**Background**

Small electronics workshops build boards in runs of ten to a few hundred. Placing the parts by hand takes hours and goes wrong. Production placement machines are too dear, too heavy and need factory air. These workshops need a desktop pick and place machine for surface-mount parts. It takes parts from tape and sets them on a pasted board, under the control of a PC.

**Goals**

- Keep 46 tapes loaded at once: 38 of 8 mm, 6 of 12 mm and 2 of 16 mm.
- Carry two parts at a time, up to 5 g each, and turn each to any angle.
- Handle parts up to 5 mm tall and pass them over parts of the same height already placed.
- Take boards from 25 x 25 to 240 x 280 mm, up to 1.6 mm thick.
- Traverse at 600 mm/s in both directions.
- Repeat a position within 0.1 mm.

**Constraints**

- Tapes and 178 mm reels follow EIA-481.
- With reels loaded, the machine stands on 1.1 x 1.1 m of bench, under a shelf 400 mm up.
- Two people lift it: 50 kg at most.
- Supply is 230 V mains only, with 150 W working power. There is no compressed air.
- It runs eight hours a day in a dry workshop at 15 to 30 °C, with an operator beside it.
- Emergency stop and earthing follow EN 60204-1.
- Cover film and spent tape must not collect on the working area or reach live parts.
- Volume is 300 machines a year.
- Parts and assembly should cost no more than 1,500 US dollars a machine.

---

## What the job asks of the machine

I plan for 10 m/s², which reaches 600 mm/s in 60 ms. I estimate 3.5 kg for the cross beam with its motor and 1.3 kg for the head. Y therefore moves 4.8 kg and needs 48 N; X needs 13 N.

The cost aim weighs most on the tapes. 1,500 dollars over 46 lanes is 33 dollars a lane, and that would leave nothing for the machine. No lane can have its own drive.

## Main choices

| Question | Chosen | Alternative | Why it loses |
|---|---|---|---|
| Advancing tape | One pin on the head drags any tape by its sprocket holes | A motorised feeder per lane | 46 drives and plugs spend the whole cost aim |
| Driving X and Y | Toothed belts, 48 mm a turn | Screws of 10 mm lead | 600 mm/s asks 3,600 rpm of a stepper, against 750 |
| Driving the beam | A belt at both ends, one motor, a cross shaft | A belt at one end | The head at the far end gives 13 N x 462 mm = 6 N m, a 105 N couple on a 57 mm bush |
| Lifting two nozzles | One motor with a rocker | A motor each | 220 g more on the head, though only one nozzle works at a time |

The board stays still and the head travels. Tapes come in from the left (24 lanes) and the rear (22), which keeps the footprint nearly square.

## Carrying the head

Two 12 mm hardened rods run between posts 506 mm apart. Each carriage has one long ball bush. With the head at the right, about 3.4 kg bears on that rod. The 34 N compares with the bush's 657 N rating.

At mid-span the rod sags 34 x 506³ / (48 x 210,000 x 1,018) = 0.43 mm if its ends are free, and a quarter of that if they are held rigid. The posts clamp the rods, so the truth lies between.

The beam is a 30 x 8 mm aluminium flat with a 12 mm profile rail under it. Adding the two stiffnesses, 13 N at the middle of 530 mm sags it 0.2 mm. The nozzles' sprung tips absorb this, since full stroke takes them 1.5 mm below the tape's top.

The 8 mm cross shaft twists little: half the Y torque, 0.18 N m over 588 mm, moves the far belt 0.03 mm. A screw and a rounded shoe tension each Y belt, and also trim the beam square.

| Axis | Needs | Has |
|---|---|---|
| Y | 48 N x 7.64 mm = 0.37 N m | 2.8 N m holding |
| X | 13 N x 7.64 mm = 0.10 N m | 1.2 N m holding |
| Nozzle lift | Worst at 9 mm of stroke: 4.5 N spring x 15.6 mm lever = 0.07 N m | 0.26 N m |
| Nozzle turn | 0.0001 N m for a 5 g, 20 mm part reaching 1,000°/s in 50 ms | 0.016 N m |
| Drag pin | Free entry: 0.8 mm tip, 1.5 mm hole | 3 N solenoid |
| Film take-up | 0.8 N m, below | 0.6 x 60/16 = 2.25 N m |

X and Y use closed-loop steppers. A 1,000-line encoder gives 4,000 counts a turn, or 0.012 mm. One camera looks down at the board; another looks up at the held part.

## Two nozzles and a pin over tall parts

The rocker's rollers sit 18 mm from its axis. A swing of 56° pushes one slide down 15 mm, while a spring holds the other against its stop. Each nozzle sits on a hollow-shaft stepper, with vacuum through the shaft.

The raised tips stand 12.5 mm above a 1.6 mm board. A 5 mm part passing over another leaves 2.5 mm. The raised drag pin hangs lower, 7 mm above the board, and clears a 5 mm part by 2 mm.

## Film and spent tape

A sprung finger presses each tape up against a steel hold-down. The film leaves through a slot behind the pick window and winds onto a wheel. All wheels of a bank share one shaft and slip between keyed washers, because the lanes advance at different times. With 13 N on the stack and friction of 0.25, 24 wheels ask 24 x 2 x 0.25 x 13 N x 5.25 mm = 0.8 N m.

Each hold-down runs on past its lanes and slopes down into a slot in the deck, since nothing else would lead a new tape's end there. Spent tape drops through the slot into a chute, whose cheeks shut it off from the electrics.

Reels lie on two ribbed rods, and a third keeps them upright. They need no spindles, so any reel lifts straight out.

## Gripping any board

Two bars with ledges hold the board's edges. The rear bar is set and screwed fast. The front one runs on ball bushes and is sprung. A 1.6 mm board lies flush with the bars.

## Materials and processes at 300 a year

| Pieces | Material | Process | What it asks of the shape |
|---|---|---|---|
| Shell, chutes | 2 and 1.5 mm aluminium 5052 | Laser, bending; the shell is welded and powder coated | Flanges for the deck, clinched threads |
| Deck | 10 mm aluminium plate | Routing, anodising | Holes from above, one thread from below |
| Posts, carriages, beam, lane blocks, head plates | Aluminium 6061 | Milling | Plain blocks, few set-ups |
| Rods, cross shaft | Hardened shaft steel | Sawn stock | Constant diameter; flats ground on the shaft |
| Reel plates; hold-downs and fingers | Stainless 304; spring steel 301 | Laser, bending | Bend reliefs |
| Film wheels | Acetal | Moulding | Thin walls, draft; 13,800 a year |
| Reel guides, head cover | ABS | Moulding | Draft, no undercuts |

Motors, belts, pulleys, bearings, rails, pumps, valves, cameras and energy chains are bought.

## Power, air and cables

An enclosed 24 V, 350 W supply feeds everything. Two diaphragm pumps make vacuum and a third blows parts off. One contact of the stop button opens the motor relay; the other switches off the transistor in series with it.

Cables and hoses rise through the deck at the right rear, climb a mast and pass through two energy chains to the head. Two 7 mm cables and a video lead serve the head board. Ties on the mast and at three end links take their pull.

## Building and servicing

1. Weld and coat the shell, then fit the electrics, pumps and chutes.
2. Put posts, up camera, lanes and board clamp on the deck; draw the cables through and screw it down.
3. Mount both reel banks.
4. Slide the rods through posts and carriages. Fit the Y belts and motor, then the beam with the head already on it, then the X motor and belt.
5. Fit mast and chains, then the cover.

Six screws open the service panel and two the head cover. Nozzles pull off by hand.

## Check against the brief

| Target | Verdict |
|---|---|
| 46 tapes | Lanes met: 38, 6 and 2. Reels missed in part: those for 8, 12 and 16 mm tape fit side by side up to 11.8, 15.8 and 19.8 mm wide. EIA-481 allows wider ones, and each of those takes two places. For its 14.4, 18.4 and 22.4 mm, with some play, the ribs must stand 3 mm further apart, which adds 72 mm to the left bank and 66 mm to the rear one. Their lanes would then run into the up camera and each other, so deck, rods and beam must grow as much, and what stands on them has to be laid out anew |
| Two parts, any angle | Met if turned gently: a 5 g, 20 mm part reaching 1,000°/s in 50 ms takes 0.12 N mm, but the large nozzle's grip holds 0.064 N x 1.35 mm = 0.09 N mm. The PC must allow it 100 ms, which takes 0.06 N mm, and turn it while the head isn't accelerating |
| 5 g each | Met at 5 m/s² an axis with two large nozzles; missed at full pace, though both nozzles hold it at rest. Large one: 0.092 N/mm² x 2.27 mm² = 0.21 N; less 0.049 N of weight, friction of 0.4 holds 0.064 N sideways, against 0.05 N with one axis at 10 m/s² and 0.07 N with both. Small one: 0.072 N, so with 5 g it must accelerate below about 1.8 m/s²; at full pace it carries 1.5 g, which needs 0.021 N of the 0.023 N it has. A second large nozzle therefore comes in the box, and for parts over 1.5 g the PC asks for large nozzles and holds each axis to 5 m/s²: 0.035 N against 0.064 N |
| 5 mm parts | Met on a flat board: rods and beam, once 72 and 66 mm longer, sag 0.64 + 0.28 mm, which leaves about 1 mm of the 2 under the drag pin. Missed on a bowed one: the usual limit of 0.75 % allows 2.1 mm over 280 mm. Pin and nozzles must hang at least 1.5 mm higher, with as much more stroke |
| Boards | Met: 20 to 270 mm long, 324 mm wide for both nozzles. Above 169 mm the clamp's clips and sleeves must be moved |
| 600 mm/s | To be tested: motor torque at 750 rpm |
| 0.1 mm | To be tested |
| Bench and shelf | Met: about 935 x 962 x 330 mm with reels, and 1,007 x 1,028 mm on the larger deck, which leaves 72 mm for the hood's wall beside the X motor |
| 50 kg | To be weighed: 37 kg as drawn. The larger deck and shell add about 4 kg, and a hood of 3 mm polycarbonate 5 kg, which makes 46 kg. Shell and chutes are of aluminium and weigh 4 kg; in steel they would weigh 12 kg, and the whole machine about 55 kg |
| 150 W | To be tested |
| Mains only, no air line | Met |
| EN 60204-1 | Stop and earthing to be tested; guarding missed. The gantry has no guard, so the operator's risk must be assessed. It needs a clear hood over its whole travel, X motor included, whose switch breaks both stop circuits when it is opened. With 70 mm left below the shelf it can't swing up, so it must open at the front. Its frame, its way of opening and the reach to board and reels have to be worked out |
| Film and tape kept away | To be tested: the chutes' cheeks keep tape off the electrics, and the hold-downs' slopes, for which the board bars' undercut ends leave room, lead its end into the deck's slot. They leave 8 mm for the tape, but 12 and 16 mm tapes with deep pockets may not bend so sharply; slope and slot must then be made longer and wider |
| Eight-hour duty | To be tested, at 30 °C too, since supply, drivers and pumps heat one base; nothing covers the rods against dust, so their ball bushes must be ordered with end seals |
| 1,500 dollars | Not costed. The shared drag pin, film shafts and lift motor serve it; the cover's mould at 300 a year works against it. Parts and assembly must be priced before release |

The film's pull is the weakest spot. An empty wheel can pull 34 N mm / 17 mm = 2.0 N, while an 8 mm lane's finger, 0.5 mm thick, brakes with about 2 x 0.25 x 5.1 = 2.5 N. A finger of 0.4 mm would brake with only 1.3 N. A lower slip alone wouldn't make up for that: held to 1.3 N when empty, a wheel wound to 31 mm radius pulls 0.7 N, and EIA-481 allows film that takes 1 N to peel from 8 mm tape. Set to 2 N when empty, the full wheel still pulls 1.1 N. Film on wider tape may take 1.3 N, so those wheels are emptied at 26 mm radius. The slip must be tested with full and empty wheels.

The fingers for 12 and 16 mm tape are bent only 3° further than they sit. They press a 12 mm tape 1.4 mm thick with 1.25 N/mm x 3.2 mm = 4.0 N and brake it with 2.0 N, no more than an empty wheel pulls. They must be bent by 5°, which gives 1.25 x 4.3 = 5.4 N and a brake of 2.7 N.

The deepest 16 mm tape strains its finger to about 1,250 N/mm², and to 1,380 N/mm² with the steeper bend, so the fingers' strip is bought with a tensile strength of 1,700 N/mm².

The model that follows still lacks the wider banks with their deck, the hood, the steeper bend of the fingers for 12 and 16 mm tape, the higher pin and nozzles, and the second large nozzle. All five hold up its release.

design.py (build123d, millimetres) builds the pieces and their assembly, and ends with product, the parts list, where each made piece names the folder of its shop programs. Part 1 of 5:

FILE: design.py
"""Desktop SMD pick and place machine: belt-driven gantry, two-nozzle head, two tape banks with 46 lanes.

x runs from the key panel to the rear (the machine's Y axis), y from the right wall to the left (its X axis).
Gantry pieces count x from the beam's middle, head pieces y from the head's middle too; heights are from the bench.
"""
import math
from functools import cache
from itertools import accumulate

from build123d import *


X, Y, Z = Vector(1, 0, 0), Vector(0, 1, 0), Vector(0, 0, 1)
CUT = Mode.SUBTRACT
SIDES = (-1, 1)

# ---------------------------------------------------------------- standard sizes
PITCH = {2: 0.4, 2.5: 0.45, 3: 0.5, 4: 0.7, 5: 0.8, 6: 1}
CLEAR = {2: 2.4, 2.5: 2.9, 3: 3.4, 4: 4.5, 5: 5.5}
SINK = {2.5: 5, 3: 6, 4: 8}  # counterbores for cap screws
CAP_HEAD = {2: (3.8, 1.5), 2.5: (4.5, 2), 3: (5.5, 2.5), 4: (7, 3), 5: (8.5, 4)}  # ISO 4762: head, key
BUTTON_HEAD = {2.5: (4.7, 1.4, 1.5), 3: (5.7, 1.65, 2), 4: (7.6, 2.2, 2.5)}  # ISO 7380: head, height, key
CLINCH = {3: (4.2, 6.3, 1.5), 4: (5.4, 7.9, 2)}  # hole, body, height
LEAD_IN, TIGHT, BEARING_TIGHT = 0.5, 0.02, 0.01  # seats of dowels and bushes, and of ball bearings, are so much under size
DOWEL_D, GUIDE_D = 4, 3
FLAT_DEPTH, FLAT_FROM = 0.5, 4  # the flat of a driving shaft, and its start from a motor's face
NEMA23, NEMA23_BOLTS, NEMA23_PILOT = 57, 47.14, 38.1
NEMA17, NEMA17_BOLTS, NEMA17_PILOT, Z_MOTOR_L, TAKE_UP_MOTOR_L = 42, 31, 22, 34, 60
NEMA8, NEMA8_BOLTS, NEMA8_PILOT, NEMA8_L = 20, 16, 15, 28

# ---------------------------------------------------------------- base
BASE_L, BASE_W, FOOT_H, BASE_TOP = 645, 600, 10, 100
LIP, RUN, SHEET, FLANGE = 39, 72, 2, 20
FLOOR = FOOT_H + SHEET
DECK_T = 10
DECK = BASE_TOP + DECK_T
MIDDLE = BASE_W / 2
SLOPE_L = math.hypot(RUN, BASE_TOP - LIP)
SLOPE = Plane((0, 0, LIP), x_dir=(RUN, 0, BASE_TOP - LIP), z_dir=(LIP - BASE_TOP, 0, RUN))
FEET = [(x, y) for x in (19, BASE_L - 19) for y in (18, BASE_W - 18)]
SIDE_SCREWS = [(x, y) for x in (81, 265, 452) for y in (11, BASE_W - 11)] + [(634, 11), (600, BASE_W - 11)]  # the last stands clear of the Y motor's arm
FRONT_SCREWS, REAR_SCREWS = [(81, 255)], [(634, 200), (634, 400)]
DECK_SCREWS = SIDE_SCREWS + FRONT_SCREWS + REAR_SCREWS
PANEL_X, PANEL_Z, PANEL_T = (112, 588), (18, 86), 1
PANEL_SCREWS = [(x, z) for x in (116, 350, 584) for z in (22, 82)]
PANEL_WINDOW = ((124, 577), (29, 75))
VENTS, VENT_PITCH, VENT_FIRST, VENT_Z, VENT_H, VENT_W = 35, 8, 300, 54, 33, 3
USB_X, LAN_X, LAN_Z, LAN_SCREWS = 217.5, 270, 48, 28
INLET_X, INLET_Z, INLET_CUT, INLET_SCREWS = 616, 49.5, (27.5, 47.5), 40  # IEC 60320 C14 with fuse and switch
INLET_BODY, BOOT_Y, BOOT_WALL, BOOT_GRIP = (27, 47), (6, 42), 2.5, 2
OVERLAY_T = 1
KEY_D, KEY_ROW = 13, 45
YELLOW_KEYS = [(KEY_ROW, 549), (KEY_ROW, 516), (KEY_ROW + 26, 490), (KEY_ROW, 464), (KEY_ROW - 26, 490)]
GREEN_KEYS, RED_KEYS = [(KEY_ROW, 433), (KEY_ROW, 154)], [(KEY_ROW, 121)]
KEYS = YELLOW_KEYS + GREEN_KEYS + RED_KEYS
LAMPS = [(76, 580 - 12 * k) for k in range(5)]
STOP_AT, STOP_HOLE = (47, 56), 22.3
BOARD_T, BOARD_HOLE = 1.6, 3.2
KEY_BOARD_S, KEY_BOARD_Y, KEY_BOARD_DEPTH, KEY_PLUG = (9, 83), (100, 590), 10, (KEY_ROW, 138)
KEY_STANDOFFS = [(s, y) for s in (24, 66) for y in (110, 165, 300, 440, 503)] + [(24, 560), (60, 560)]
DRIVER_SLOT = (12, 8)  # in the floor, on the axis of each key board screw
CABLE_HOLE, CABLE_HOLE_D = (592, 22), 28
PILLAR_HOLES = [(97 + 55 * i, 170 + 60 * j) for i in range(3) for j in range(4)]  # M3, for board supports
CAMERA_AT, CAMERA_HOLE, CAMERA_SCREWS = (492, 484), 30, 44
WIRE_HOLES, WIRE_HOLE_D = [(110, 26), (603, 46), (CAMERA_AT[0] + 21, CAMERA_AT[1])], 5.5  # for both Y switches and the ring light
HOOD, HOOD_H, HOOD_EYE, HOOD_ROOM = 60, 18, 36, 50
HOOD_SCREWS = [(s * 24, s * 24) for s in SIDES]
HOOD_LID, LIGHT_BORE, LIGHT_T = 3, 22, 5  # the ring light is glued under the lid by its rim, and its LEDs face the nozzle through the eye
LIGHT_Z = DECK + HOOD_H - HOOD_LID - LIGHT_T
# What stands on the floor of the base
CONTROLLER_AT, CONTROLLER, CONTROLLER_Z = (100, 3), (150, 210), 40
CONTROLLER_HOLES = [(x, y) for x in (5, 145) for y in (22, 97, 205)] + [(69, 205)]
SOCKET_PEGS = [((137.75, 52), Y, 11.43, 3.25), ((USB_X - CONTROLLER_AT[0], 6.05), X, 12.04, 2.33)]  # RJ45 and USB-B
SUPPLY_AT, SUPPLY_SCREWS = (360, 245), [(x, y) for x in (-25, 25) for y in (-75, 75)]
UNIT_Z = 16
DRIVERS, DRIVER_EARS = [(375, 62), (505, 62)], [(-56, 0), (56, 0)]
VACUUM_PUMPS, BLOW_PUMP, PUMP_EARS = [(170, 270), (170, 330)], (170, 390), [(x, y) for x in (-25, 25) for y in (-23, 23)]
VIDEO_AT, VIDEO_EARS = (560, 550), [(-34, 0), (34, 0)]
UNIT_SCREWS = [(x + a, y + b) for spots, ears in ((DRIVERS, DRIVER_EARS), (VACUUM_PUMPS + [BLOW_PUMP], PUMP_EARS), ([VIDEO_AT], VIDEO_EARS)) for x, y in spots for a, b in ears]
EARTH_STUDS, DECK_EARTH = [(x, 85) for x in (584, 598, 612)], (612, 100)  # one each for inlet, supply and deck
MOTOR_PORT, PORT_D = (570, 75), 12  # in the rear wall, for the Y motor's cables
CHUTE_Z, CHUTE_T, CHUTE_SLOPE, CHEEK_TOP, EXIT_TOP = 20, 1.5, 40, 96, 58

# ---------------------------------------------------------------- Y axis
POST_T, POST_W, POST_TOP = 22, 30, 189
POST_X, ROD_Y = (94, 622), (35, BASE_W - 35)
ROD_D, ROD_Z, SHAFT_D, SHAFT_Z = 12, 169, 8, 152
POST_SCREW, CLAMP_Z, CLAMP_X, SLIT = 9, 182, 5.5, 1
POST_MOUNTS = (128, 138)
POST_DOWELS = [(s * 7, s * 10) for s in SIDES]  # two, so that the bores stand in line
SWITCH_Z, SWITCH_HOLES, SWITCH_T = 176, 9.5, 6.4
BEARING_D, BEARING_W, BEARING_FLANGE = 16, 5, (18, 1.1)  # F688
BUSH_D, BUSH_L, BUFFER = 21, 57, 2
GANTRY_X, HEAD_Y = 455, 231
Y_RANGE = (POST_X[0] + POST_T / 2 + BUFFER + BUSH_L / 2 - GANTRY_X, POST_X[1] - POST_T / 2 - BUFFER - BUSH_L / 2 - GANTRY_X)
X_TRAVEL, X_OVERRUN = 395, 2.5  # the limit switches are first touched beyond the travel, the buffers at the overrun's end
X_REACH = X_TRAVEL / 2 + X_OVERRUN
X_RANGE = (MIDDLE - X_REACH - HEAD_Y, MIDDLE + X_REACH - HEAD_Y)
BELT_PITCH, BELT_W, BELT_BACK, BELT_LAND, TOOTH_H = 3, 9, 0.85, 0.38, 1.2  # HTD 3M; back and land from the pitch line
TEETH, BIG_TEETH = 16, 60
PULLEY_R, BIG_R = (n * BELT_PITCH / (2 * math.pi) for n in (TEETH, BIG_TEETH))
PULLEY_L, PULLEY_MID, PULLEY_SCREW = 20, 13.5, 3.75
DEGREES_PER_MM = 360 / (TEETH * BELT_PITCH)
PULLEY_OUT = POST_W / 2 + 0.5
BELT_OUT = PULLEY_OUT + PULLEY_MID
BELT_SET = 4  # length of the slots that tension a belt
CAP_L, CAP_W, CAP_T, CAP_RIB, CAP_TEETH = 25, 21, 4, 1.1, 8
CAP_TOP = TOOTH_H + BELT_LAND + BELT_BACK
Y_CAP_X, Y_GRIP, TENSION_X, TENSION_GAP = (-28.5, 22), -16, 6, 19  # the Y cap's ends, the belt's ends, the tension screw and the room under it
SHOE, SHOE_R, SHOE_SOCKET = (14, BELT_W, 5), 8, (4.2, 2)  # between tension screw and belt, as round as a pulley
X_CAP_HOLES, Y_CAP_HOLES = ([(a, b) for a in row for b in (-7.5, 7.5)] for row in ((-9, 9), (-22, 12)))
CAP_SEAT = PULLEY_R - BELT_LAND - TOOTH_H  # the tips of the belt's teeth, from the pulley's axis
LEDGE_Z = (SHAFT_Z + PULLEY_R + BELT_BACK, 170.5)
CARRIAGE_LOW, EYES = 155, [(-14, 193, 10), (0, 185.5, 9), (14, 193, 10)]  # x, z and diameter of the holes across a carriage
Y_MOTOR_FACE, Y_MOTOR_L, MOUNT_T = 652, 98, 8
COUPLING_Y, COUPLING_L, COUPLING_SCREWS = 615, 25, (5, 20)

# ---------------------------------------------------------------- X axis
BEAM_W, BEAM_Z, BEAM_Y = 30, (208, 216), (20, BASE_W - 20)
BEAM_SCREWS = [(x, y) for x in (-9, 9) for y in ROD_Y]
RAIL_L, RAIL_PITCH, RAIL_HOLES, RAIL_SCREWED = 460, 25, 18, (0, 3, 7, 10, 14, 17)  # MGN12H
RAIL_H, RUNNER_H, RUNNER_L, RUNNER_HOLES = 8, 13, 45.4, 20
RAIL_SCREWS = [MIDDLE + RAIL_PITCH * (k - (RAIL_HOLES - 1) / 2) for k in RAIL_SCREWED]
PLATE_Z, X_MOTOR_Y, X_MOTOR_L, PLATE_EARS = (210, 216), -38, 51, 22
BAND_T, ENCODER_L = 11, 23
X_PULLEY_Z = 214
X_BELT_Z = X_PULLEY_Z + PULLEY_MID
TRAY_X, TRAY_TOP, TRAY_T, TRAY_SCREWS, TRAY_SCREW_Z = (59, 90), 206, 1.5, 6, 196
LINK = 20
Y_CHAIN, Y_CHAIN_Y, Y_CHAIN_END = (40, 20), -1, 14  # width and height; end screws from the last pin
X_CHAIN, X_CHAIN_X, X_CHAIN_END = (25, 15), 74, 14
TIE_W, TIE_T, END_TIE, ARM_TIES = 2.4, 1, 8.5, (475, 550)  # an end link's tie from the last pin; the ties round the mast's arm
MAST_Y, MAST_X, MAST_TOP, MAST_T, MAST_NECK, MAST_TIES, TIE_Y = (-10, 45), 674, 293, 3, 28, (204, 250), 21

# ---------------------------------------------------------------- head
CARRIER_Z = (BEAM_Z[0] - RUNNER_H - 6, BEAM_Z[0] - RUNNER_H)
CARRIER_REAR, CARRIER_SCREWS, X_SWITCH = 24, 21, (10, 35)
X_BUFFER, BUFFER_STUD = (8, 6), 6
CARRIER_ARM, CARRIER_HALF = (-6, 18), ROD_Y[1] - POST_W / 2 - MIDDLE - X_REACH - X_BUFFER[1]
CARRIER_MID = sum(CARRIER_Z) / 2
Z_PLATE_X, Z_PLATE_Z, Z_PLATE_W = (-52, -46), (147, 298), 58
NOZZLE_X, NOZZLE_Y, NOZZLE_TIP, STROKE = -73, 11, 142.5, 15  # fully down, the sprung tip would stand 1.5 under the tape's top
ROCKER_Z, ROCKER_R, ROCKER_X, ROLLER_D, ROLLER_W = 265, 18, (-59, -53), 7, 3  # 683 bearings
ROCKER_SWING = math.degrees(math.asin(STROKE / ROCKER_R))
Z_RAIL_Z, Z_RAIL_L, Z_RAIL_PITCH, Z_RUNNER_Z, Z_RUNNER_H = 199, 45, 15, 232, 8  # MGN7C
Z_RAIL_SCREWS = [Z_RAIL_Z + Z_RAIL_L / 2 + k * Z_RAIL_PITCH for k in (-1, 0, 1)]
Z_RUNNER_HOLES = [(y, z) for y in (-6, 6) for z in (-4, 4)]
SLIDE_X, SLIDE_W, SLIDE_FOOT = (Z_PLATE_X[0] - Z_RUNNER_H - 3, Z_PLATE_X[0] - Z_RUNNER_H), 21, (181, 184)
LUG_Z, SPRING_X = (Z_RAIL_Z - 4, Z_RAIL_Z), -56
SPRING_BAR_Z, SPRING_BAR_SCREWS = (SLIDE_FOOT[0] - STROKE - 10, SLIDE_FOOT[0] - STROKE), 20
Z_SPRING = dict(wire=0.5, outer=6.5, active_coils=17, free_length=47, fitted_length=LUG_Z[0] - SPRING_BAR_Z[1])
HOLDER_D, HOLDER_Z, HOLDER_SCREW, SHANK_D, SHANK_L = 11, (164, 180), 176.5, 7, 6.5
SEAL_CORD, SEAL_GLAND, SEAL_W = 1, 0.8, 1.3
SEALS = {"Nozzle seal": (SHANK_D, 3), "Shaft seal": (5, 9)}  # what each O-ring lies on, and its height in the holder
DRAG_X, DRAG_Y, DRAG_TIP, DRAG_STROKE = Z_PLATE_X[1] + 7, 13, 137, 10
SOLENOID_Z, SOLENOID_SCREWS, SOLENOID_SINK = (156, 186), (168, 180), 4
FORK_SCREWS, Z_FORK_Z, PIN_FORK_Z = 7, 293, 212
Z_FORK, PIN_FORK = (3, 6), (8, DRAG_X - Z_PLATE_X[1])  # a sensor's slot, and its middle from the plate
DOWN_CAMERA, DOWN_CAMERA_SCREWS = (-32, -12), 7
ARM_Z, ARM_SCREWS = (X_BELT_Z - CAP_W / 2, X_BELT_Z + CAP_W / 2), (222, 233)
COVER_X, COVER_W, COVER_Z, COVER_WALL = (-88, 47), 69, (178, 315), 2
COVER_KNEE, COVER_CROWN, COVER_DRAFT, COVER_SCREW = 255, -55, 1, (-39, 224)
COVER_HALF = COVER_W / 2 - (COVER_SCREW[1] - COVER_Z[0]) * math.tan(math.radians(COVER_DRAFT))
COVER_NOTCH = [(-23, COVER_Z[0]), (-22, 219), (-13, 219), (-12, 235), (12, 235), (13, 222)]
BRACKET_T, BRACKET_HALF, SHELF_Z, BRACKET_SCREWS = 3, 25, 301, 18
HEAD_BOARD, HEAD_BOARD_Z, HEAD_BOARD_X = (50, 44), 266, CARRIER_REAR + BRACKET_T - 8
HEAD_BOARD_HOLES = [(-20, 17), (20, -17)]
VALVE_Y, VALVE_Z, VALVE_SCREWS = 11, 252, (-11, 11)
VALVE_PORT, PORT_X, FILTER_L = 28, CARRIER_REAR + BRACKET_T + 8, 25  # a filter hangs in each valve's lower port, where the cover is open

# ---------------------------------------------------------------- board clamp
CLAMP_RODS, CLAMP_ROD_D, CLAMP_ROD_Z = (127, 419), 6, 123
CLAMP_BLOCKS, CLAMP_BLOCK_T, CLAMP_BLOCK_TOP, CLAMP_BLOCK_SCREWS = (79, 441), 12, 131, 10.5
BAR_W, BAR_Z, BAR_L, BAR_X, BOARD_LEDGE = 20, (116, 130), 330, (311, 396), (2, 1.6)
BAR_UNDERCUT = 13  # at 45 degrees, for the spent tape on its way into the deck
CLAMP_BUSH, BUSH_PROUD = (12, 19), 2  # LM6
CLAMP_MID = sum(CLAMP_RODS) / 2
CLIP_W, CLAMP_TRAVEL = 5, 71
REAR_BAR_RANGE = (BAR_X[0] + BAR_W + CLIP_W - BAR_X[1], CLAMP_BLOCKS[1] - (CLAMP_BLOCK_T + BAR_W) / 2 - BAR_X[1])
CLAMP_SPRING = dict(wire=0.6, outer=8.5, active_coils=26, free_length=130, fitted_length=106)
SLEEVE_L = CLAMP_SPRING["fitted_length"] - CLAMP_TRAVEL  # a sleeve inside the spring stops the bar before the coils close
BUSH_FACE = BAR_X[0] - BAR_W / 2 - BUSH_PROUD
SPRING_SEAT = BUSH_FACE - CLAMP_SPRING["fitted_length"]

# ---------------------------------------------------------------- tape banks: u outward from the deck's edge, w along the shaft
TIE_D, TIE_L, TIE_EDGE, TIE_THREAD, REEL_T = 6, 450, 0.3, 7.5, 3
TAKE_UP, TAKE_UP_MOTOR = (72, 171), (26, 72)
TIES = [(22, 138), (80, 120), (107, 124), (140, 46), (279, 65)]
GUIDED, CRADLE = TIES[2:], TIES[3:]  # a reel lies on the two lower rods, and the third only keeps it upright
REEL_D, REEL_NEWTONS = 178, 2  # EIA-481; full
LANE_GAP, LANE_L, LANE_H, LANE_END = 5, 62, 19, 4
LANE_DEPTH = 9  # EIA-481 tapes are up to 2.5, 6.5 and 8 thick
LANE_SHELF, TAPE_SLOT = (46, 14), (-13, 11)  # where the shelf behind the comb starts, and its height; the middle and width of the deck's slot
TAPE_LIP, TAPE_LIP_R = [(-17, -LANE_H - 0.5), (-7, 0), (2, 0)], 10  # the hold-down's underside, from the deck's slot up to the lanes
SPROCKET_EDGE, POCKET_ROW = 1.75, 3.5  # EIA-481: the holes from the tape's edge, an 8 mm tape's pockets from the holes
LANE_ROWS, COMB_ROW, COMB_W, COMB_T, HOLD_T, LANE_BOLT, BOLT_SEAT = (5, 28), 40, 7.6, 0.5, 0.5, 54, 5.5
FINGER_U, FINGER_ASIDE = (2.5, 35), 1.25  # tip and root; the pockets' row lies so far off a tape's middle
FINGERS = {8: (5, 10), 12: (8, 3), 16: (8, 3)}  # by tape: width, and the degrees that it is bent further than it sits
WHEEL_D, DRUM_D, WASHER_T, SHAFT_FLAT = 68, 34, 0.5, 7.3
RIB_D, RIB_END, RIB_T, GUIDE_CORE, GUIDE_BORE = 17, 3, (1.2, 0.95), 9, TIE_D + 0.3  # as thin as a rib fills and draws: 11.8 is left for an 8 mm tape's reel
FOOT_L, FOOT_W, FOOT_SCREWS, FOOT_ROW = 28, 23, (7, 21), 12.5
TAKE_UP_BEARING, JOURNAL_D = (19, 6, 22, 1.5), 7  # F607: outside, width, flange, its thickness; bore
SHAFT_END, CLIP_AT = 9, REEL_T + TAKE_UP_BEARING[3]
BELT_PLANE, BRACKET_W, WALL_SCREWS, WALL_ROW = 428, 410, 15, 11
CUP_D, CUP_L, CUP_ROOM, CUP_GAP, CUP_EDGE = 48, 22, 13, 7, 1
STACK_SPRING = dict(wire=1.2, outer=13, active_coils=7, free_length=28, fitted_length=CUP_ROOM + CUP_GAP)  # 13 N, and 23 with the gap closed
TAKE_UP_PORT = (370, 40)  # w and z of the hole for a motor's lead


class Bank:
    """One tape bank. hand is -1 where u, w and z make a left-handed set."""

    def __init__(self, origin, out, along, narrow, first, lane_u, tongue):
        self.origin, self.out, self.along, self.hand = Vector(origin), out, along, round(out.cross(along).Z)
        self.narrow, self.lane_u, self.tongue = narrow, lane_u, tongue
        self.tapes = [8] * narrow + [12] * 3 + [16]  # EIA-481 tape widths
        self.ribs = list(accumulate((tape + LANE_GAP for tape in self.tapes), initial=first))
        self.lanes = [((a + b) / 2, tape) for a, b, tape in zip(self.ribs, self.ribs[1:], self.tapes)]
        self.span = (first - LANE_END, self.ribs[-1] + LANE_END)
        self.bolts = [self.ribs[1], self.ribs[len(self.ribs) // 2], self.ribs[-2]]
        self.comb_screws = self.ribs[::2]
        self.chute_u = lane_u + TAPE_SLOT[0] - TAPE_SLOT[1] / 2 - CHUTE_T
        self.chute_screws = [(u, w) for u in (-110, -26) for w in (self.span[0] + 5, self.span[1] - 5)]

    def middles(self, width):
        return [self.hand * w for w, tape in self.lanes if tape == width]

    def at(self, u, w, z):
        return self.origin + self.out * u + self.along * w + Z * z

    def frame(self, u, w, z):
        return Location(Plane(self.at(u, w, z), x_dir=self.out, z_dir=Z))

    def axial(self, u, w, z, way=1):
        return Location(Plane(self.at(u, w, z), x_dir=Z, z_dir=self.along * way))


LEFT = Bank((108, BASE_W, 0), Y, X, narrow=20, first=17, lane_u=-148, tongue=80)
REAR = Bank((BASE_L, 86, 0), X, Y, narrow=18, first=32, lane_u=-179, tongue=50)
BANKS = {"Left": LEFT, "Rear": REAR}


# ---------------------------------------------------------------- features
def stand(point, way):
    """A place at point with its z along way."""
    return Location(Plane(Vector(point), z_dir=Vector(way)))


def block(x, y, z, mode=Mode.ADD):
    with Locations(tuple(sum(r) / 2 for r in (x, y, z))):
        Box(*(abs(b - a) for a, b in (x, y, z)), mode=mode)


def about(size, middle=0):
    return middle - size / 2, middle + size / 2


def square(size):
    return [(a * size / 2, b * size / 2) for a in SIDES for b in SIDES]


def boss(points, way, d, length, mode=Mode.ADD):
    with Locations(*[stand(p, way) for p in points]):
        Cylinder(d / 2, length, align=(Align.CENTER, Align.CENTER, Align.MIN), mode=mode)


def bore(points, way, d, depth):
    boss(points, way, d, depth, CUT)


def lead_in(points, way, d):
    with Locations(*[stand(p, way) for p in points]):
        Cone(d / 2 + LEAD_IN, d / 2, LEAD_IN, align=(Align.CENTER, Align.CENTER, Align.MIN), mode=CUT)


def tapped(points, way, m, depth):
    """Blind threads, with the tap drill's hole under them."""
    bore(points, way, m, depth)
    bore(points, way, m - PITCH[m], depth + 2.5 * PITCH[m])


def sunk(points, way, m, depth, head=None):
    """Counterbored holes for cap screws."""
    bore(points, way, CLEAR[m], depth)
    bore(points, way, SINK[m], head or m + 0.5)


def beside(points, distance):
    """The corners of the line that runs distance to the left of points."""
    ways = [(Vector(b) - Vector(a)).normalized() for a, b in zip(points, points[1:])]
    pairs = zip(ways[:1] + ways, ways + ways[-1:])
    return [Vector(p) + Z.cross(a + b) * (distance / (1 + a.dot(b))) for p, (a, b) in zip(points, pairs)]


def outline(plane, corners):
    """A polygon on a plane; a third number rounds its corner."""
    with BuildSketch(plane) as sketch:
        Polygon(*[c[:2] for c in corners], align=None)
        for c in corners:
            if len(c) > 2:
                fillet(sketch.vertices().sort_by_distance(c[:2])[0], c[2])
    return sketch.sketch


def bent(plane, points, t, radius=None):
    """The section of a bent sheet that lies to the left of points; its inside radius is one thickness."""
    radius, near, far = radius or t, list(points), [(p.X, p.Y) for p in beside(points, t)]
    for k in range(1, len(points) - 1):
        a, b, c = map(Vector, points[k - 1:k + 2])
        left = (b - a).cross(c - b).Z > 0
        near[k], far[k] = (*near[k], radius + t * left), (*far[k], radius + t * (not left))
    return outline(plane, near + far[::-1])


def across_y(y):
    """Sketch plane with x and z, at y."""
    return Plane.XZ.offset(-y)


# ---------------------------------------------------------------- base
@cache
def make_shell_tray():
    with BuildPart() as tray:
        extrude(bent(Plane.YZ, [(FLANGE, BASE_TOP), (0, BASE_TOP), (0, FOOT_H), (BASE_W, FOOT_H), (BASE_W, BASE_TOP), (BASE_W - FLANGE, BASE_TOP)], SHEET), BASE_L, dir=X)
        bend_z = BASE_TOP - 2 * SHEET
        extrude(outline(across_y(0), [(0, LIP), (RUN * (bend_z - LIP) / (BASE_TOP - LIP), bend_z), (RUN, bend_z), (RUN, BASE_TOP), (0, BASE_TOP)]), BASE_W, dir=Y, mode=CUT)
        # right wall
        block(PANEL_WINDOW[0], (0, SHEET), PANEL_WINDOW[1], CUT)
        block(about(INLET_CUT[0], INLET_X), (0, SHEET), about(INLET_CUT[1], INLET_Z), CUT)
        bore([(INLET_X + x, 0, INLET_Z) for x in about(INLET_SCREWS)], Y, CLINCH[3][0], SHEET)
        bore([(x, 0, z) for x, z in PANEL_SCREWS], Y, CLINCH[3][0], SHEET)
        bore([(*CABLE_HOLE, BASE_TOP)], -Z, CABLE_HOLE_D + 2, SHEET)
        # left wall; the tape exit's sill stands clear of the bend
        block([LEFT.at(0, w, 0).X for w in LEFT.span], (BASE_W - SHEET, BASE_W), (CHUTE_Z, EXIT_TOP), CUT)
        wall_holes(LEFT)
        bore([(*p, BASE_TOP) for p in SIDE_SCREWS], -Z, CLINCH[4][0], SHEET)
        # floor
        bore([(*p, FOOT_H) for p in FEET + EARTH_STUDS], Z, CLINCH[4][0], SHEET)
        bore([(SUPPLY_AT[0] + x, SUPPLY_AT[1] + y, FOOT_H) for x, y in SUPPLY_SCREWS], Z, CLEAR[4], SHEET)
        bore([(*p, FOOT_H) for p in UNIT_SCREWS + CONTROLLER_SCREWS + CHUTE_SCREWS], Z, CLINCH[3][0], SHEET)
        with BuildSketch(Plane.XY.offset(FOOT_H)):
            with Locations(*[(p.X + (p.Z - FOOT_H - SHEET / 2) * (BASE_TOP - LIP) / RUN, p.Y) for p in on_slope(KEY_STANDOFFS)]):
                SlotOverall(*DRIVER_SLOT)
        extrude(amount=SHEET, mode=CUT)
    return tray.part


def wall_holes(bank):
    """For a take-up motor's bracket and lead."""
    bore(wall_screws(bank, 0), -bank.out, CLINCH[4][0], SHEET)
    bore([bank.at(0, *TAKE_UP_PORT)], -bank.out, PORT_D, SHEET)


def wall_screws(bank, u):
    return [bank.at(u, BRACKET_W + WALL_ROW, TAKE_UP_MOTOR[1] + s * WALL_SCREWS) for s in SIDES]


CONTROLLER_SCREWS = [(CONTROLLER_AT[0] + x, CONTROLLER_AT[1] + y) for x, y in CONTROLLER_HOLES]
CHUTE_SCREWS = [tuple(bank.at(u, w, 0))[:2] for bank in BANKS.values() for u, w in bank.chute_screws]


def corner_reliefs(x):
    """The lower corners of an end wall clear the tray's bends."""
    for y, way in ((SHEET, 1), (BASE_W - SHEET, -1)):
        extrude(outline(Plane.YZ.offset(x), [(y, FLOOR), (y + way * SHEET, FLOOR), (y, FLOOR + SHEET)]), SHEET, dir=X, mode=CUT)


def on_slope(points, depth=0):
    return [SLOPE.from_local_coords((s, y, -depth)) for s, y in points]


def post_reliefs(x):
    """Room in a flange for the heads of the posts' screws."""
    for y in ROD_Y:
        block(about(12, x), about(36, y), (BASE_TOP - SHEET, BASE_TOP), CUT)


@cache
def make_shell_front():
    with BuildPart() as front:
        extrude(bent(across_y(SHEET), [(RUN + FLANGE, BASE_TOP), (RUN, BASE_TOP), (0, LIP), (0, FLOOR)], SHEET), BASE_W - 2 * SHEET, dir=Y)
        corner_reliefs(0)
        post_reliefs(POST_X[0])
        with Locations(SLOPE):
            for y in ((0, FLANGE + 0.5), (BASE_W - FLANGE - 0.5, BASE_W)):
                block((SLOPE_L - 2, SLOPE_L + 30), y, (-30, 5), CUT)
        bore(on_slope(KEYS), -SLOPE.z_dir, KEY_D + 1, SHEET)
        bore(on_slope(LAMPS), -SLOPE.z_dir, 3.5, SHEET)
        bore(on_slope([STOP_AT]), -SLOPE.z_dir, STOP_HOLE, SHEET)
        bore(on_slope(KEY_STANDOFFS), -SLOPE.z_dir, CLINCH[3][0], SHEET)
        bore([(*p, BASE_TOP) for p in FRONT_SCREWS], -Z, CLINCH[4][0], SHEET)
    return front.part


@cache
def make_shell_rear():
    with BuildPart() as rear:
        extrude(bent(across_y(SHEET), [(BASE_L, FLOOR), (BASE_L, BASE_TOP), (BASE_L - FLANGE, BASE_TOP)], SHEET), BASE_W - 2 * SHEET, dir=Y)
        corner_reliefs(BASE_L - SHEET)
        post_reliefs(POST_X[1])
        for y in ((0, FLANGE + 0.5), (BASE_W - FLANGE - 0.5, BASE_W)):
            block((BASE_L - FLANGE, BASE_L), y, (BASE_TOP - 2 * SHEET - 1, BASE_TOP), CUT)
        block((BASE_L - SHEET, BASE_L), [REAR.at(0, w, 0).Y for w in REAR.span], (CHUTE_Z, EXIT_TOP), CUT)
        wall_holes(REAR)
        bore([(BASE_L, *MOTOR_PORT)], -X, PORT_D + 4, SHEET)
        bore([(*p, BASE_TOP) for p in REAR_SCREWS], -Z, CLINCH[4][0], SHEET)
    return rear.part


USB_Z = CONTROLLER_Z + BOARD_T + 5.5


@cache
def make_service_panel():
    with BuildPart() as panel:
        with BuildSketch(Plane.XZ):
            with Locations((sum(PANEL_X) / 2, sum(PANEL_Z) / 2)):
                RectangleRounded(PANEL_X[1] - PANEL_X[0], PANEL_Z[1] - PANEL_Z[0], 1)
            with Locations(*[(VENT_FIRST + k * VENT_PITCH, VENT_Z) for k in range(VENTS)]):
                SlotOverall(VENT_H, VENT_W, rotation=90, mode=CUT)
            with Locations((USB_X, USB_Z)):
                Rectangle(14, 12.5, mode=CUT)
            with Locations((LAN_X, LAN_Z)):
                Rectangle(18, 14.5, mode=CUT)
            with Locations(*PANEL_SCREWS, *[(x, LAN_Z) for x in about(LAN_SCREWS, LAN_X)]):
                Circle(CLEAR[3] / 2, mode=CUT)
        extrude(amount=PANEL_T)
    return panel.part


@cache
def make_key_overlay():
    with BuildPart() as overlay:
        with BuildSketch():
            with Locations((SLOPE_L / 2, MIDDLE)):
                RectangleRounded(92, BASE_W - 2, 2)
            for spots, d in ((KEYS, KEY_D + 0.6), (LAMPS, 2), ([STOP_AT], STOP_HOLE)):
                with Locations(*spots):
                    Circle(d / 2, mode=CUT)
        extrude(amount=OVERLAY_T)
    return overlay.part


def chute(bank):
    """Leads the spent tape from the deck's slot to the exit in the wall. Two cheeks, with the deck for a roof, shut it off from the electrics."""
    with BuildPart() as part:
        back, knee, foot, end = bank.chute_u, CHUTE_Z + CHUTE_SLOPE, bank.chute_u + CHUTE_SLOPE, -SHEET - 0.5
        low, high = sorted(bank.hand * w for w in bank.span)
        extrude(bent(across_y(low), [(back, BASE_TOP - 2), (back, knee), (foot, CHUTE_Z), (end, CHUTE_Z)], CHUTE_T), high - low, dir=Y)
        left, right, fold, sill = low - 2 * CHUTE_T, high + 2 * CHUTE_T, foot + 4, 6
        extrude(bent(Plane.YZ.offset(fold), [(left, CHEEK_TOP), (left, CHUTE_Z), (right, CHUTE_Z), (right, CHEEK_TOP)], CHUTE_T), end - fold, dir=X)
        for y in (left, right - CHUTE_T):
            extrude(outline(across_y(y), [(back, CHEEK_TOP), (back, knee), (foot - sill, CHUTE_Z + sill), (fold, CHUTE_Z + sill), (fold, CHEEK_TOP)]), CHUTE_T, dir=Y)
        bore([(u, bank.hand * w, CHUTE_Z) for u, w in bank.chute_screws], Z, CLEAR[3], CHUTE_T)
    return part.part


@cache
def make_left_chute():
    return chute(LEFT)


@cache
def make_rear_chute():
    return chute(REAR)


POSTS = [(x, y) for x in POST_X for y in ROD_Y]
POST_SCREWS = [(x, y + s * POST_SCREW) for x, y in POSTS for s in SIDES]
DOWELS = [(x + a, y + b) for x, y in POSTS for a, b in POST_DOWELS]
BLOCK_SCREWS = [(x, y + s * CLAMP_BLOCK_SCREWS) for x in CLAMP_BLOCKS for y in CLAMP_RODS for s in SIDES]
MOUNT_FOOT = (-FOOT_ROW, TIE_L + REEL_T - FOOT_ROW)


def lane_bolts(bank, z):
    return [bank.at(bank.lane_u + LANE_BOLT, w, z) for w in bank.bolts]


def foot_screws(bank, z):
    return [bank.at(u - bank.tongue, w, z) for u in FOOT_SCREWS for w in MOUNT_FOOT]


@cache
def make_deck():
    with BuildPart() as deck:
        block((RUN, BASE_L), (0, BASE_W), (BASE_TOP, DECK))
        sunk([(*p, DECK) for p in DECK_SCREWS], -Z, 4, DECK_T)
        for bank in BANKS.values():
            with BuildSketch(Plane.XY.offset(BASE_TOP)):
                ends = [bank.at(bank.lane_u + TAPE_SLOT[0], w, 0) for w in (bank.ribs[0] + 2, bank.ribs[-1] - 2)]
                SlotCenterPoint(tuple((ends[0] + ends[1]) / 2)[:2], tuple(ends[1])[:2], TAPE_SLOT[1])
            extrude(amount=DECK_T, mode=CUT)
            bore(lane_bolts(bank, DECK) + foot_screws(bank, DECK), -Z, 4, DECK_T)
        bore([(*p, DECK) for p in POST_SCREWS], -Z, CLEAR[5], DECK_T)
        bore([(*p, DECK) for p in DOWELS], -Z, DOWEL_D - TIGHT, DECK_T)
        bore([(*CABLE_HOLE, DECK)], -Z, CABLE_HOLE_D, DECK_T)
        bore([(*CAMERA_AT, DECK)], -Z, CAMERA_HOLE, DECK_T)
        bore([(*p, DECK) for p in WIRE_HOLES], -Z, WIRE_HOLE_D, DECK_T)
        tapped([(*DECK_EARTH, BASE_TOP)], Z, 4, 6)
        camera = [(CAMERA_AT[0] + x, CAMERA_AT[1] + y) for x, y in HOOD_SCREWS + [(0, y) for y in about(CAMERA_SCREWS)]]
        bore([(*p, DECK) for p in PILLAR_HOLES + BLOCK_SCREWS + camera], -Z, 3, DECK_T)
    return deck.part


@cache
def make_camera_hood():
    with BuildPart() as hood:
        with BuildSketch():
            RectangleRounded(HOOD, HOOD, 2)
        extrude(amount=HOOD_H)
        bore([(0, 0, 0)], Z, HOOD_ROOM, HOOD_H - HOOD_LID)
        bore([(0, 0, 0)], Z, HOOD_EYE, HOOD_H)
        sunk([(*p, HOOD_H) for p in HOOD_SCREWS], -Z, 3, HOOD_H)
    return hood.part


def board(x, y, holes):
    with BuildPart() as part:
        block(x, y, (0, BOARD_T))
        bore([(*p, 0) for p in holes], Z, BOARD_HOLE, BOARD_T)
    return part.part


@cache
def make_controller():
    with BuildPart() as part:
        add(board((0, CONTROLLER[0]), (0, CONTROLLER[1]), CONTROLLER_HOLES))
        for (x, y), way, apart, d in SOCKET_PEGS:
            bore([Vector(x, y) + way * s * apart / 2 for s in SIDES], Z, d, BOARD_T)
    return part.part


@cache
def make_key_board():
    return board(KEY_BOARD_S, KEY_BOARD_Y, KEY_STANDOFFS)


@cache
def make_head_board():
    return board(about(HEAD_BOARD[0]), about(HEAD_BOARD[1]), HEAD_BOARD_HOLES)


# ---------------------------------------------------------------- Y axis
def post(mounts):
    """+y faces the machine's middle."""
    with BuildPart() as part:
        block(about(POST_T), about(POST_W), (DECK, POST_TOP))
        bore([(-POST_T / 2, 0, ROD_Z)], X, ROD_D, POST_T)
        for s in SIDES:
            lead_in([(s * POST_T / 2, 0, ROD_Z)], -s * X, ROD_D)
            bore([(0, s * POST_W / 2, SHAFT_Z)], -s * Y, BEARING_FLANGE[0] + 0.5, BEARING_FLANGE[1])
        bore([(0, -POST_W / 2, SHAFT_Z)], Y, BEARING_D - BEARING_TIGHT, POST_W)
        block(about(POST_T), about(SLIT), (ROD_Z, POST_TOP), CUT)
        clamps = [(s * CLAMP_X, POST_W / 2, CLAMP_Z) for s in SIDES]
        bore(clamps, -Y, 4, POST_W)
        sunk(clamps, -Y, 4, POST_W / 2)
        tapped([(0, -POST_W / 2, z) for z in about(SWITCH_HOLES, SWITCH_Z)], Y, 2, 5)
        tapped([(0, s * POST_SCREW, DECK) for s in SIDES], Z, 5, 12)
        bore([(*p, DECK) for p in POST_DOWELS], Z, DOWEL_D + TIGHT, 9)
        if mounts:
            bore([(-POST_T / 2, 0, z) for z in mounts], X, 4, POST_T)
    return part.part


@cache
def make_front_post():
    return post(())


@cache
def make_rear_post():
    return post(POST_MOUNTS)


def bar(d, length, edge=LEAD_IN):
    with BuildPart() as part:
        boss([(0, 0, 0)], Z, d, length)
        chamfer(part.edges().filter_by(GeomType.CIRCLE), edge)
    return part.part


ROD_L = POST_X[1] - POST_X[0] + POST_T
CROSS_SHAFT_Y = (ROD_Y[0] - PULLEY_OUT - PULLEY_L, COUPLING_Y + 11)
CROSS_SHAFT_L = CROSS_SHAFT_Y[1] - CROSS_SHAFT_Y[0]
CROSS_FLATS = [(0, PULLEY_L), (CROSS_SHAFT_L - 44, CROSS_SHAFT_L)]
STUB_L, STUB_HEAD = POST_W + 0.5 + PULLEY_L, (10.5, 2)


@cache
def make_y_rod():
    return bar(ROD_D, ROD_L)


@cache
def make_cross_shaft():
    """Both flats lie in one plane and the pulleys are a matched pair, so their teeth stand in line; the tension screws trim the gantry square."""
    with BuildPart() as shaft:
        add(bar(SHAFT_D, CROSS_SHAFT_L))
        for flat in CROSS_FLATS:
            block((SHAFT_D / 2 - FLAT_DEPTH, SHAFT_D), about(SHAFT_D), flat, CUT)
    return shaft.part


@cache
def make_stub_axle():
    with BuildPart() as axle:
        boss([(0, 0, 0)], Z, SHAFT_D, STUB_L)
        boss([(0, 0, 0)], -Z, *STUB_HEAD)
        chamfer(axle.edges().filter_by(GeomType.CIRCLE).sort_by(Axis.Z)[-1], LEAD_IN)
    return axle.part


def carriage(out, top):
    """out: the side of the belt ledge. The beam lies in a slot across the top."""
    with BuildPart() as part:
        block(about(BUSH_L), about(POST_W), (CARRIAGE_LOW, top))
        block(about(BUSH_L), (0, out * (BELT_OUT + CAP_W / 2)), LEDGE_Z)
        block(about(BEAM_W + 0.1), about(POST_W), (BEAM_Z[0], top), CUT)
        bore([(-BUSH_L / 2, 0, ROD_Z)], X, BUSH_D - TIGHT, BUSH_L)
        for s in SIDES:
            lead_in([(s * BUSH_L / 2, 0, ROD_Z)], -s * X, BUSH_D - TIGHT)
        for x, z, d in EYES:
            bore([(x, -POST_W / 2, z)], Y, d, POST_W)
        tapped([(x, 0, BEAM_Z[0]) for x, _ in BEAM_SCREWS[::2]], -Z, 4, 8)
        bore([(a, out * BELT_OUT + b, LEDGE_Z[1]) for a, b in Y_CAP_HOLES], -Z, CLEAR[2.5], LEDGE_Z[1] - LEDGE_Z[0])
        bore([(TENSION_X, out * BELT_OUT, LEDGE_Z[1])], -Z, 4, LEDGE_Z[1] - LEDGE_Z[0])
        with BuildSketch(Plane.XY.offset(LEDGE_Z[0])):  # room for the shoe
            with Locations((TENSION_X, out * BELT_OUT)):
                RectangleRounded(SHOE[0] + 3.4, SHOE[1] + 0.4, 1.6)
        extrude(amount=SHOE[2], mode=CUT)
        bore([(0, 0, CARRIAGE_LOW)], Z, 3, ROD_Z - CARRIAGE_LOW)  # a set screw keeps the bush
        tapped([(BUSH_L / 2, s * TRAY_SCREWS, TRAY_SCREW_Z) for s in SIDES], -X, 3, 5.5)
        if top < BEAM_Z[1]:
            tapped([(s * PLATE_EARS, 0, top) for s in SIDES], -Z, 4, 7.5)
    return part.part


@cache
def make_right_carriage():
    return carriage(-1, PLATE_Z[0])


@cache
def make_left_carriage():
    return carriage(1, BEAM_Z[1])


def belt_cap(ends, grip, holes, d):
    """Ribs stand between four teeth of each end of an open belt, whose back lies on the carrier; z = 0 at the teeth's tips."""
    with BuildPart() as cap:
        block(ends, about(CAP_W), (-CAP_T, CAP_TOP))
        block(ends, about(BELT_W + 2), (CAP_RIB, CAP_TOP), CUT)
        with BuildSketch():
            with Locations((grip, 0)), GridLocations(BELT_PITCH, 0, CAP_TEETH, 1):
                SlotOverall(BELT_W + 2, 2.2, rotation=90)
        extrude(amount=CAP_RIB, mode=CUT)
        bore([(a, b, -CAP_T) for a, b in holes], Z, d, CAP_T + CAP_TOP)
    return cap.part


@cache
def make_y_belt_cap():
    """The tension screw's shoe bows the belt into the window, between the last rib and a bridge: 6 deep takes up 3.5."""
    with BuildPart() as cap:
        add(belt_cap(Y_CAP_X, Y_GRIP, Y_CAP_HOLES, 2.5))
        for length, depth in ((TENSION_GAP, CAP_T), (2 * TENSION_GAP, 0)):
            with BuildSketch(Plane.XY.offset(-depth)):
                with Locations((TENSION_X + (length - TENSION_GAP) / 2, 0)):
                    RectangleRounded(length, BELT_W + 1.4, 1.6)
            extrude(amount=depth + CAP_RIB, mode=CUT)
    return cap.part


@cache
def make_tension_shoe():
    """Lies across the belt's whole back; the screw's tip turns in its socket."""
    with BuildPart() as shoe:
        with BuildSketch(across_y(SHOE[1] / 2)):
            with Locations((0, SHOE_R)):
                Circle(SHOE_R)
            Rectangle(SHOE[0], 2 * SHOE[2], mode=Mode.INTERSECT)
        extrude(amount=SHOE[1])
        bore([(0, 0, SHOE[2])], -Z, *SHOE_SOCKET)
    return shoe.part


@cache
def make_x_belt_cap():
    return belt_cap(about(CAP_L), 0, X_CAP_HOLES, CLEAR[2.5])


ARM_X = (POST_X[1] + POST_T / 2, POST_X[1] + POST_T / 2 + MOUNT_T)
MOUNT_SCREWS = [(sum(ARM_X) / 2, z) for z in (117, 131)]


@cache
def make_y_motor_arm():
    """Stands on the deck, whose edge bears the motor's weight."""
    with BuildPart() as arm:
        block(ARM_X, (ROD_Y[1] - POST_W / 2, Y_MOTOR_FACE - MOUNT_T), (DECK, POST_MOUNTS[1] + 6))
        bore([(ARM_X[1], ROD_Y[1], z) for z in POST_MOUNTS], -X, CLEAR[4], MOUNT_T)
        tapped([(x, Y_MOTOR_FACE - MOUNT_T, z) for x, z in MOUNT_SCREWS], -Y, 4, 10)
    return arm.part


@cache
def make_y_motor_plate():
    with BuildPart() as plate:
        with BuildSketch(across_y(Y_MOTOR_FACE)):
            top = SHAFT_Z + 30
            with Locations((POST_X[1], (DECK + top) / 2)):
                RectangleRounded(60, top - DECK, 3)
        extrude(amount=MOUNT_T)
        middle = [(POST_X[1], Y_MOTOR_FACE, SHAFT_Z)]
        bore(middle, -Y, NEMA23_PILOT + 0.1, 2)
        bore(middle, -Y, 22, MOUNT_T)
        bore([(POST_X[1] + a, Y_MOTOR_FACE, SHAFT_Z + b) for a, b in square(NEMA23_BOLTS)], -Y, 5, MOUNT_T)
        sunk([(x, Y_MOTOR_FACE, z) for x, z in MOUNT_SCREWS], -Y, 4, MOUNT_T)
    return plate.part


# ---------------------------------------------------------------- X axis and cable ways
def chain_pins(start, headings):
    return list(accumulate(headings, lambda p, a: (p[0] + LINK * math.cos(math.radians(a)), p[1] + LINK * math.sin(math.radians(a))), initial=start))


def run_out(pins, links, z, way):
    """A straight run up to height z, and a level last link."""
    rise = math.degrees(math.asin((z - pins[-1][1]) / ((links - 1) * LINK)))
    return pins + chain_pins(pins[-1], [90 - way * (90 - rise)] * (links - 1) + [90 - way * 90])[1:]


Y_PINS = run_out(chain_pins((606, MAST_TOP + Y_CHAIN[1] / 2), [180] * 10 + [177.5] * 8 + [194 + 19.3 * k for k in range(9)]), 8, PLATE_Z[0] - Y_CHAIN[1] / 2, 1)
X_PINS = run_out(chain_pins((80, TRAY_TOP + X_CHAIN[1] / 2), [0] * 19 + [180 / 7 * k for k in range(1, 7)]), 10, SHELF_Z + X_CHAIN[1] / 2, -1)
END_SCREWS = 6
MAST_SCREWS = [(Y_PINS[0][0] + Y_CHAIN_END, Y_CHAIN_Y + s * END_SCREWS) for s in SIDES]
TAB_SCREWS = [(Y_PINS[-1][0] + Y_CHAIN_END - GANTRY_X, Y_CHAIN_Y + s * END_SCREWS) for s in SIDES]
TRAY_END_SCREWS = [(X_CHAIN_X + s * END_SCREWS, X_PINS[0][0] - X_CHAIN_END) for s in SIDES]
SHELF_SCREWS = [(X_CHAIN_X + s * END_SCREWS, X_PINS[-1][0] - X_CHAIN_END - HEAD_Y) for s in SIDES]


@cache
def make_beam():
    with BuildPart() as beam:
        block(about(BEAM_W), BEAM_Y, BEAM_Z)
        depth = BEAM_Z[1] - BEAM_Z[0]
        sunk([(*p, BEAM_Z[1]) for p in BEAM_SCREWS], -Z, 4, depth)
        bore([(0, y, BEAM_Z[1]) for y in RAIL_SCREWS], -Z, 3, depth)
        bore([(0, ROD_Y[1], BEAM_Z[1])], -Z, 5, depth)
    return beam.part

@cache
def make_x_motor_plate():
    with BuildPart() as plate:
        half, inner = BUSH_L / 2, ROD_Y[0] + POST_W / 2
        corners = [(-35, -72, 2), (31, -72, 2), (31, BEAM_Y[0]), (half, BEAM_Y[0] + 5, 5), (half, inner), (-half, inner), (-half, BEAM_Y[0], 4), (-56, BEAM_Y[0], 2), (-56, -22, 2), (-35, -22, 7)]
        extrude(outline(Plane.XY.offset(PLATE_Z[0]), corners), PLATE_Z[1] - PLATE_Z[0], dir=Z)
        extrude(outline(Plane.XY.offset(PLATE_Z[0]), [(-15.1, 60), (-15.1, BEAM_Y[0] - 3.5, 3.5), (15.1, BEAM_Y[0] - 3.5, 3.5), (15.1, 60)]), 10, dir=Z, mode=CUT)
        bore([(0, X_MOTOR_Y, PLATE_Z[0])], Z, NEMA23_PILOT + 0.1, 10)
        bore([(a, X_MOTOR_Y + b, PLATE_Z[0]) for a, b in square(NEMA23_BOLTS)], Z, 5, 10)
        with BuildSketch(Plane.XY.offset(PLATE_Z[0])):  # it slides outward to tension the belt
            with Locations(*[(s * PLATE_EARS, ROD_Y[0]) for s in SIDES]):
                SlotCenterToCenter(BELT_SET, CLEAR[4], rotation=90)
        extrude(amount=10, mode=CUT)
        bore([(*p, PLATE_Z[0]) for p in TAB_SCREWS], Z, 3, 10)
        bore([(TENSION_X, ROD_Y[0] - BELT_OUT, PLATE_Z[0])], Z, 8, 10)  # for the tension screw's key
    return plate.part


IDLER_Z, IDLER_L = X_BELT_Z - 6.5, 13
RING_STEP = (7.2, 0.5)  # on axle and cap: it bears on the inner rings only
IDLER_TOP, IDLER_CAP_D, IDLER_CAP_T = IDLER_Z + IDLER_L + RING_STEP[1], 18, 4
AXLE_D, AXLE_L, AXLE_FOOT, AXLE_FLATS = 6, IDLER_Z + IDLER_L - 0.3 - BEAM_Z[1], (12, IDLER_Z - RING_STEP[1] - BEAM_Z[1]), 10
AXLE_THREAD, AXLE_NECK, AXLE_SCREW = 7, (3.8, 1.6), 8


@cache
def make_idler_axle():
    """Screws into the beam under its shoulder; it ends short of the idler's top, so that the brass cap clamps the inner rings."""
    with BuildPart() as axle:
        boss([(0, 0, -AXLE_NECK[1])], -Z, 5, AXLE_THREAD - AXLE_NECK[1])
        chamfer(axle.edges().sort_by(Axis.Z)[0], LEAD_IN)
        boss([(0, 0, 0)], -Z, *AXLE_NECK)
        boss([(0, 0, 0)], Z, *AXLE_FOOT)
        boss([(0, 0, AXLE_FOOT[1])], Z, *RING_STEP)
        boss([(0, 0, 0)], Z, AXLE_D, AXLE_L)
        tapped([(0, 0, AXLE_L)], -Z, 3, AXLE_SCREW)
        for s in SIDES:
            block((s * AXLE_FLATS / 2, s * AXLE_FOOT[0]), about(AXLE_FOOT[0]), (0, AXLE_FOOT[1]), CUT)
    return axle.part


@cache
def make_idler_cap():
    with BuildPart() as cap:
        add(bar(IDLER_CAP_D, IDLER_CAP_T))
        boss([(0, 0, 0)], -Z, *RING_STEP)
        bore([(0, 0, -RING_STEP[1])], Z, CLEAR[3], IDLER_CAP_T + RING_STEP[1])
    return cap.part


@cache
def make_chain_tray():
    with BuildPart() as tray:
        length = BEAM_Y[1] - BEAM_Y[0] - 6
        path = [(BUSH_L / 2 + TRAY_T, TRAY_SCREW_Z - 5), (BUSH_L / 2 + TRAY_T, TRAY_TOP - TRAY_T), (TRAY_X[1], TRAY_TOP - TRAY_T), (TRAY_X[1], TRAY_TOP + 9)]
        extrude(bent(across_y(MIDDLE - length / 2), path, TRAY_T), length, dir=Y)
        inner = [y + s * 12 for y, s in zip(ROD_Y, (1, -1))]
        extrude(outline(Plane.XY.offset(TRAY_SCREW_Z - 10), [(0, inner[0]), (TRAY_X[0], inner[0], 5), (TRAY_X[0], inner[1], 5), (0, inner[1])]), 30, dir=Z, mode=CUT)
        bore([(BUSH_L / 2, y + s * TRAY_SCREWS, TRAY_SCREW_Z) for y in ROD_Y for s in SIDES], X, CLEAR[3], TRAY_T)
        bore([(*p, TRAY_TOP) for p in TRAY_END_SCREWS], -Z, CLINCH[3][0], TRAY_T)
    return tray.part


@cache
def make_mast():
    with BuildPart() as mast:
        foot = POST_X[1] + POST_T / 2 + MAST_T
        path = [(foot, POST_MOUNTS[0] - 6), (foot, 182), (MAST_X, 182), (MAST_X, MAST_TOP - 26), (MAST_X - 24, MAST_TOP), (450, MAST_TOP)]
        extrude(bent(across_y(MAST_Y[0]), path, MAST_T), MAST_Y[1] - MAST_Y[0], dir=Y)
        edge = Y_CHAIN_Y + Y_CHAIN[0] / 2 + 1
        block((450, 640), (edge, MAST_Y[1]), (MAST_TOP - MAST_T, MAST_TOP), CUT)
        block((450, 610), (MAST_Y[0], 2), (MAST_TOP - MAST_T, MAST_TOP), CUT)
        extrude(bent(Plane.YZ.offset(450), [(edge - 3, MAST_TOP - MAST_T), (edge + 2 * MAST_T, MAST_TOP - MAST_T), (edge + 2 * MAST_T, MAST_TOP + 12)], MAST_T), 185, dir=X)  # guides the chain
        block((foot - MAST_T, foot), (MAST_Y[0], MAST_Y[1] - MAST_NECK), (DECK, 160), CUT)
        bore([(foot, ROD_Y[0], z) for z in POST_MOUNTS], -X, CLEAR[4], MAST_T)
        bore([(MAST_X, TIE_Y, z) for z in MAST_TIES], -X, 5, MAST_T)
        bore([(*p, MAST_TOP) for p in MAST_SCREWS], -Z, 3, MAST_T)
    return mast.part


# ---------------------------------------------------------------- head
@cache
def make_head_carrier():
    with BuildPart() as carrier:
        (x, y), (front, rear) = X_SWITCH, CARRIER_ARM
        side = [(Z_PLATE_X[1], 26), (front, 26, 3.5), (front, CARRIER_HALF), (rear, CARRIER_HALF), (rear, 26, 3.5), (CARRIER_REAR, 26)]
        extrude(outline(Plane.XY.offset(CARRIER_Z[0]), side + [(c[0], -c[1], *c[2:]) for c in side[::-1]]), 6, dir=Z)
        sunk([(*p, CARRIER_Z[0]) for p in square(RUNNER_HOLES)], Z, 3, 6, head=3)
        bore([(a, s * y, CARRIER_Z[0]) for s in SIDES for a in about(SWITCH_HOLES, x)], Z, 2, 6)
        bore([(DRAG_X, DRAG_Y, CARRIER_Z[0])], Z, 11, 6)
        bore([(DOWN_CAMERA[0], DOWN_CAMERA[1] + s * DOWN_CAMERA_SCREWS, CARRIER_Z[0]) for s in SIDES], Z, CLEAR[2.5], 6)
        tapped([(Z_PLATE_X[1], s * CARRIER_SCREWS, CARRIER_MID) for s in SIDES], X, 3, 6.5)
        tapped([(CARRIER_REAR, s * BRACKET_SCREWS, CARRIER_MID) for s in SIDES], -X, 3, 7)
        for s in SIDES:
            tapped([(0, s * CARRIER_HALF, CARRIER_MID)], -s * Y, 3, BUFFER_STUD + 1)
    return carrier.part


Z_MOTOR_SCREWS = [(a, ROCKER_Z + b) for a, b in square(NEMA17_BOLTS)]
Z_PLATE_SCREWS = [(s * CARRIER_SCREWS, CARRIER_MID) for s in SIDES] + [(0, z) for z in ARM_SCREWS]
FORK_HOLES = [[(y + s * FORK_SCREWS, z) for s in SIDES] for y, z in ((0, Z_FORK_Z), (DRAG_Y, PIN_FORK_Z))]


@cache
def make_z_plate():
    with BuildPart() as plate:
        half, (low, top) = Z_PLATE_W / 2, Z_PLATE_Z
        side = [(half, low), (half, 238), (22, 238, 3.5), (22, top - 6), (16, top)]  # hoses and leads pass beside the upper part
        extrude(outline(Plane.YZ.offset(Z_PLATE_X[0]), side + [(-c[0], *c[1:]) for c in side[::-1]]), 6, dir=X)
        front = lambda spots: [(Z_PLATE_X[0], y, z) for y, z in spots]
        bore(front([(0, ROCKER_Z)]), X, NEMA17_PILOT + 0.1, 6)
        sunk(front(Z_MOTOR_SCREWS + Z_PLATE_SCREWS), X, 3, 6)
        sunk(front([(DRAG_Y, z) for z in SOLENOID_SCREWS]), X, 3, 6, head=SOLENOID_SINK)
        bore(front([(s * NOZZLE_Y, z) for s in SIDES for z in Z_RAIL_SCREWS] + FORK_HOLES[0] + FORK_HOLES[1]), X, 2, 6)
        bore(front([(s * SPRING_BAR_SCREWS, sum(SPRING_BAR_Z) / 2) for s in SIDES]), X, 3, 6)
    return plate.part


SPRING_BAR_FRONT = SLIDE_X[0] + 0.5


@cache
def make_spring_bar():
    with BuildPart() as part:
        block((SPRING_BAR_FRONT, Z_PLATE_X[0]), about(50), SPRING_BAR_Z)
        sunk([(SPRING_BAR_FRONT, s * SPRING_BAR_SCREWS, sum(SPRING_BAR_Z) / 2) for s in SIDES], X, 3, 11)
        bore([(SPRING_X, s * NOZZLE_Y, SPRING_BAR_Z[0]) for s in SIDES], Z, GUIDE_D - TIGHT, 10)
    return part.part
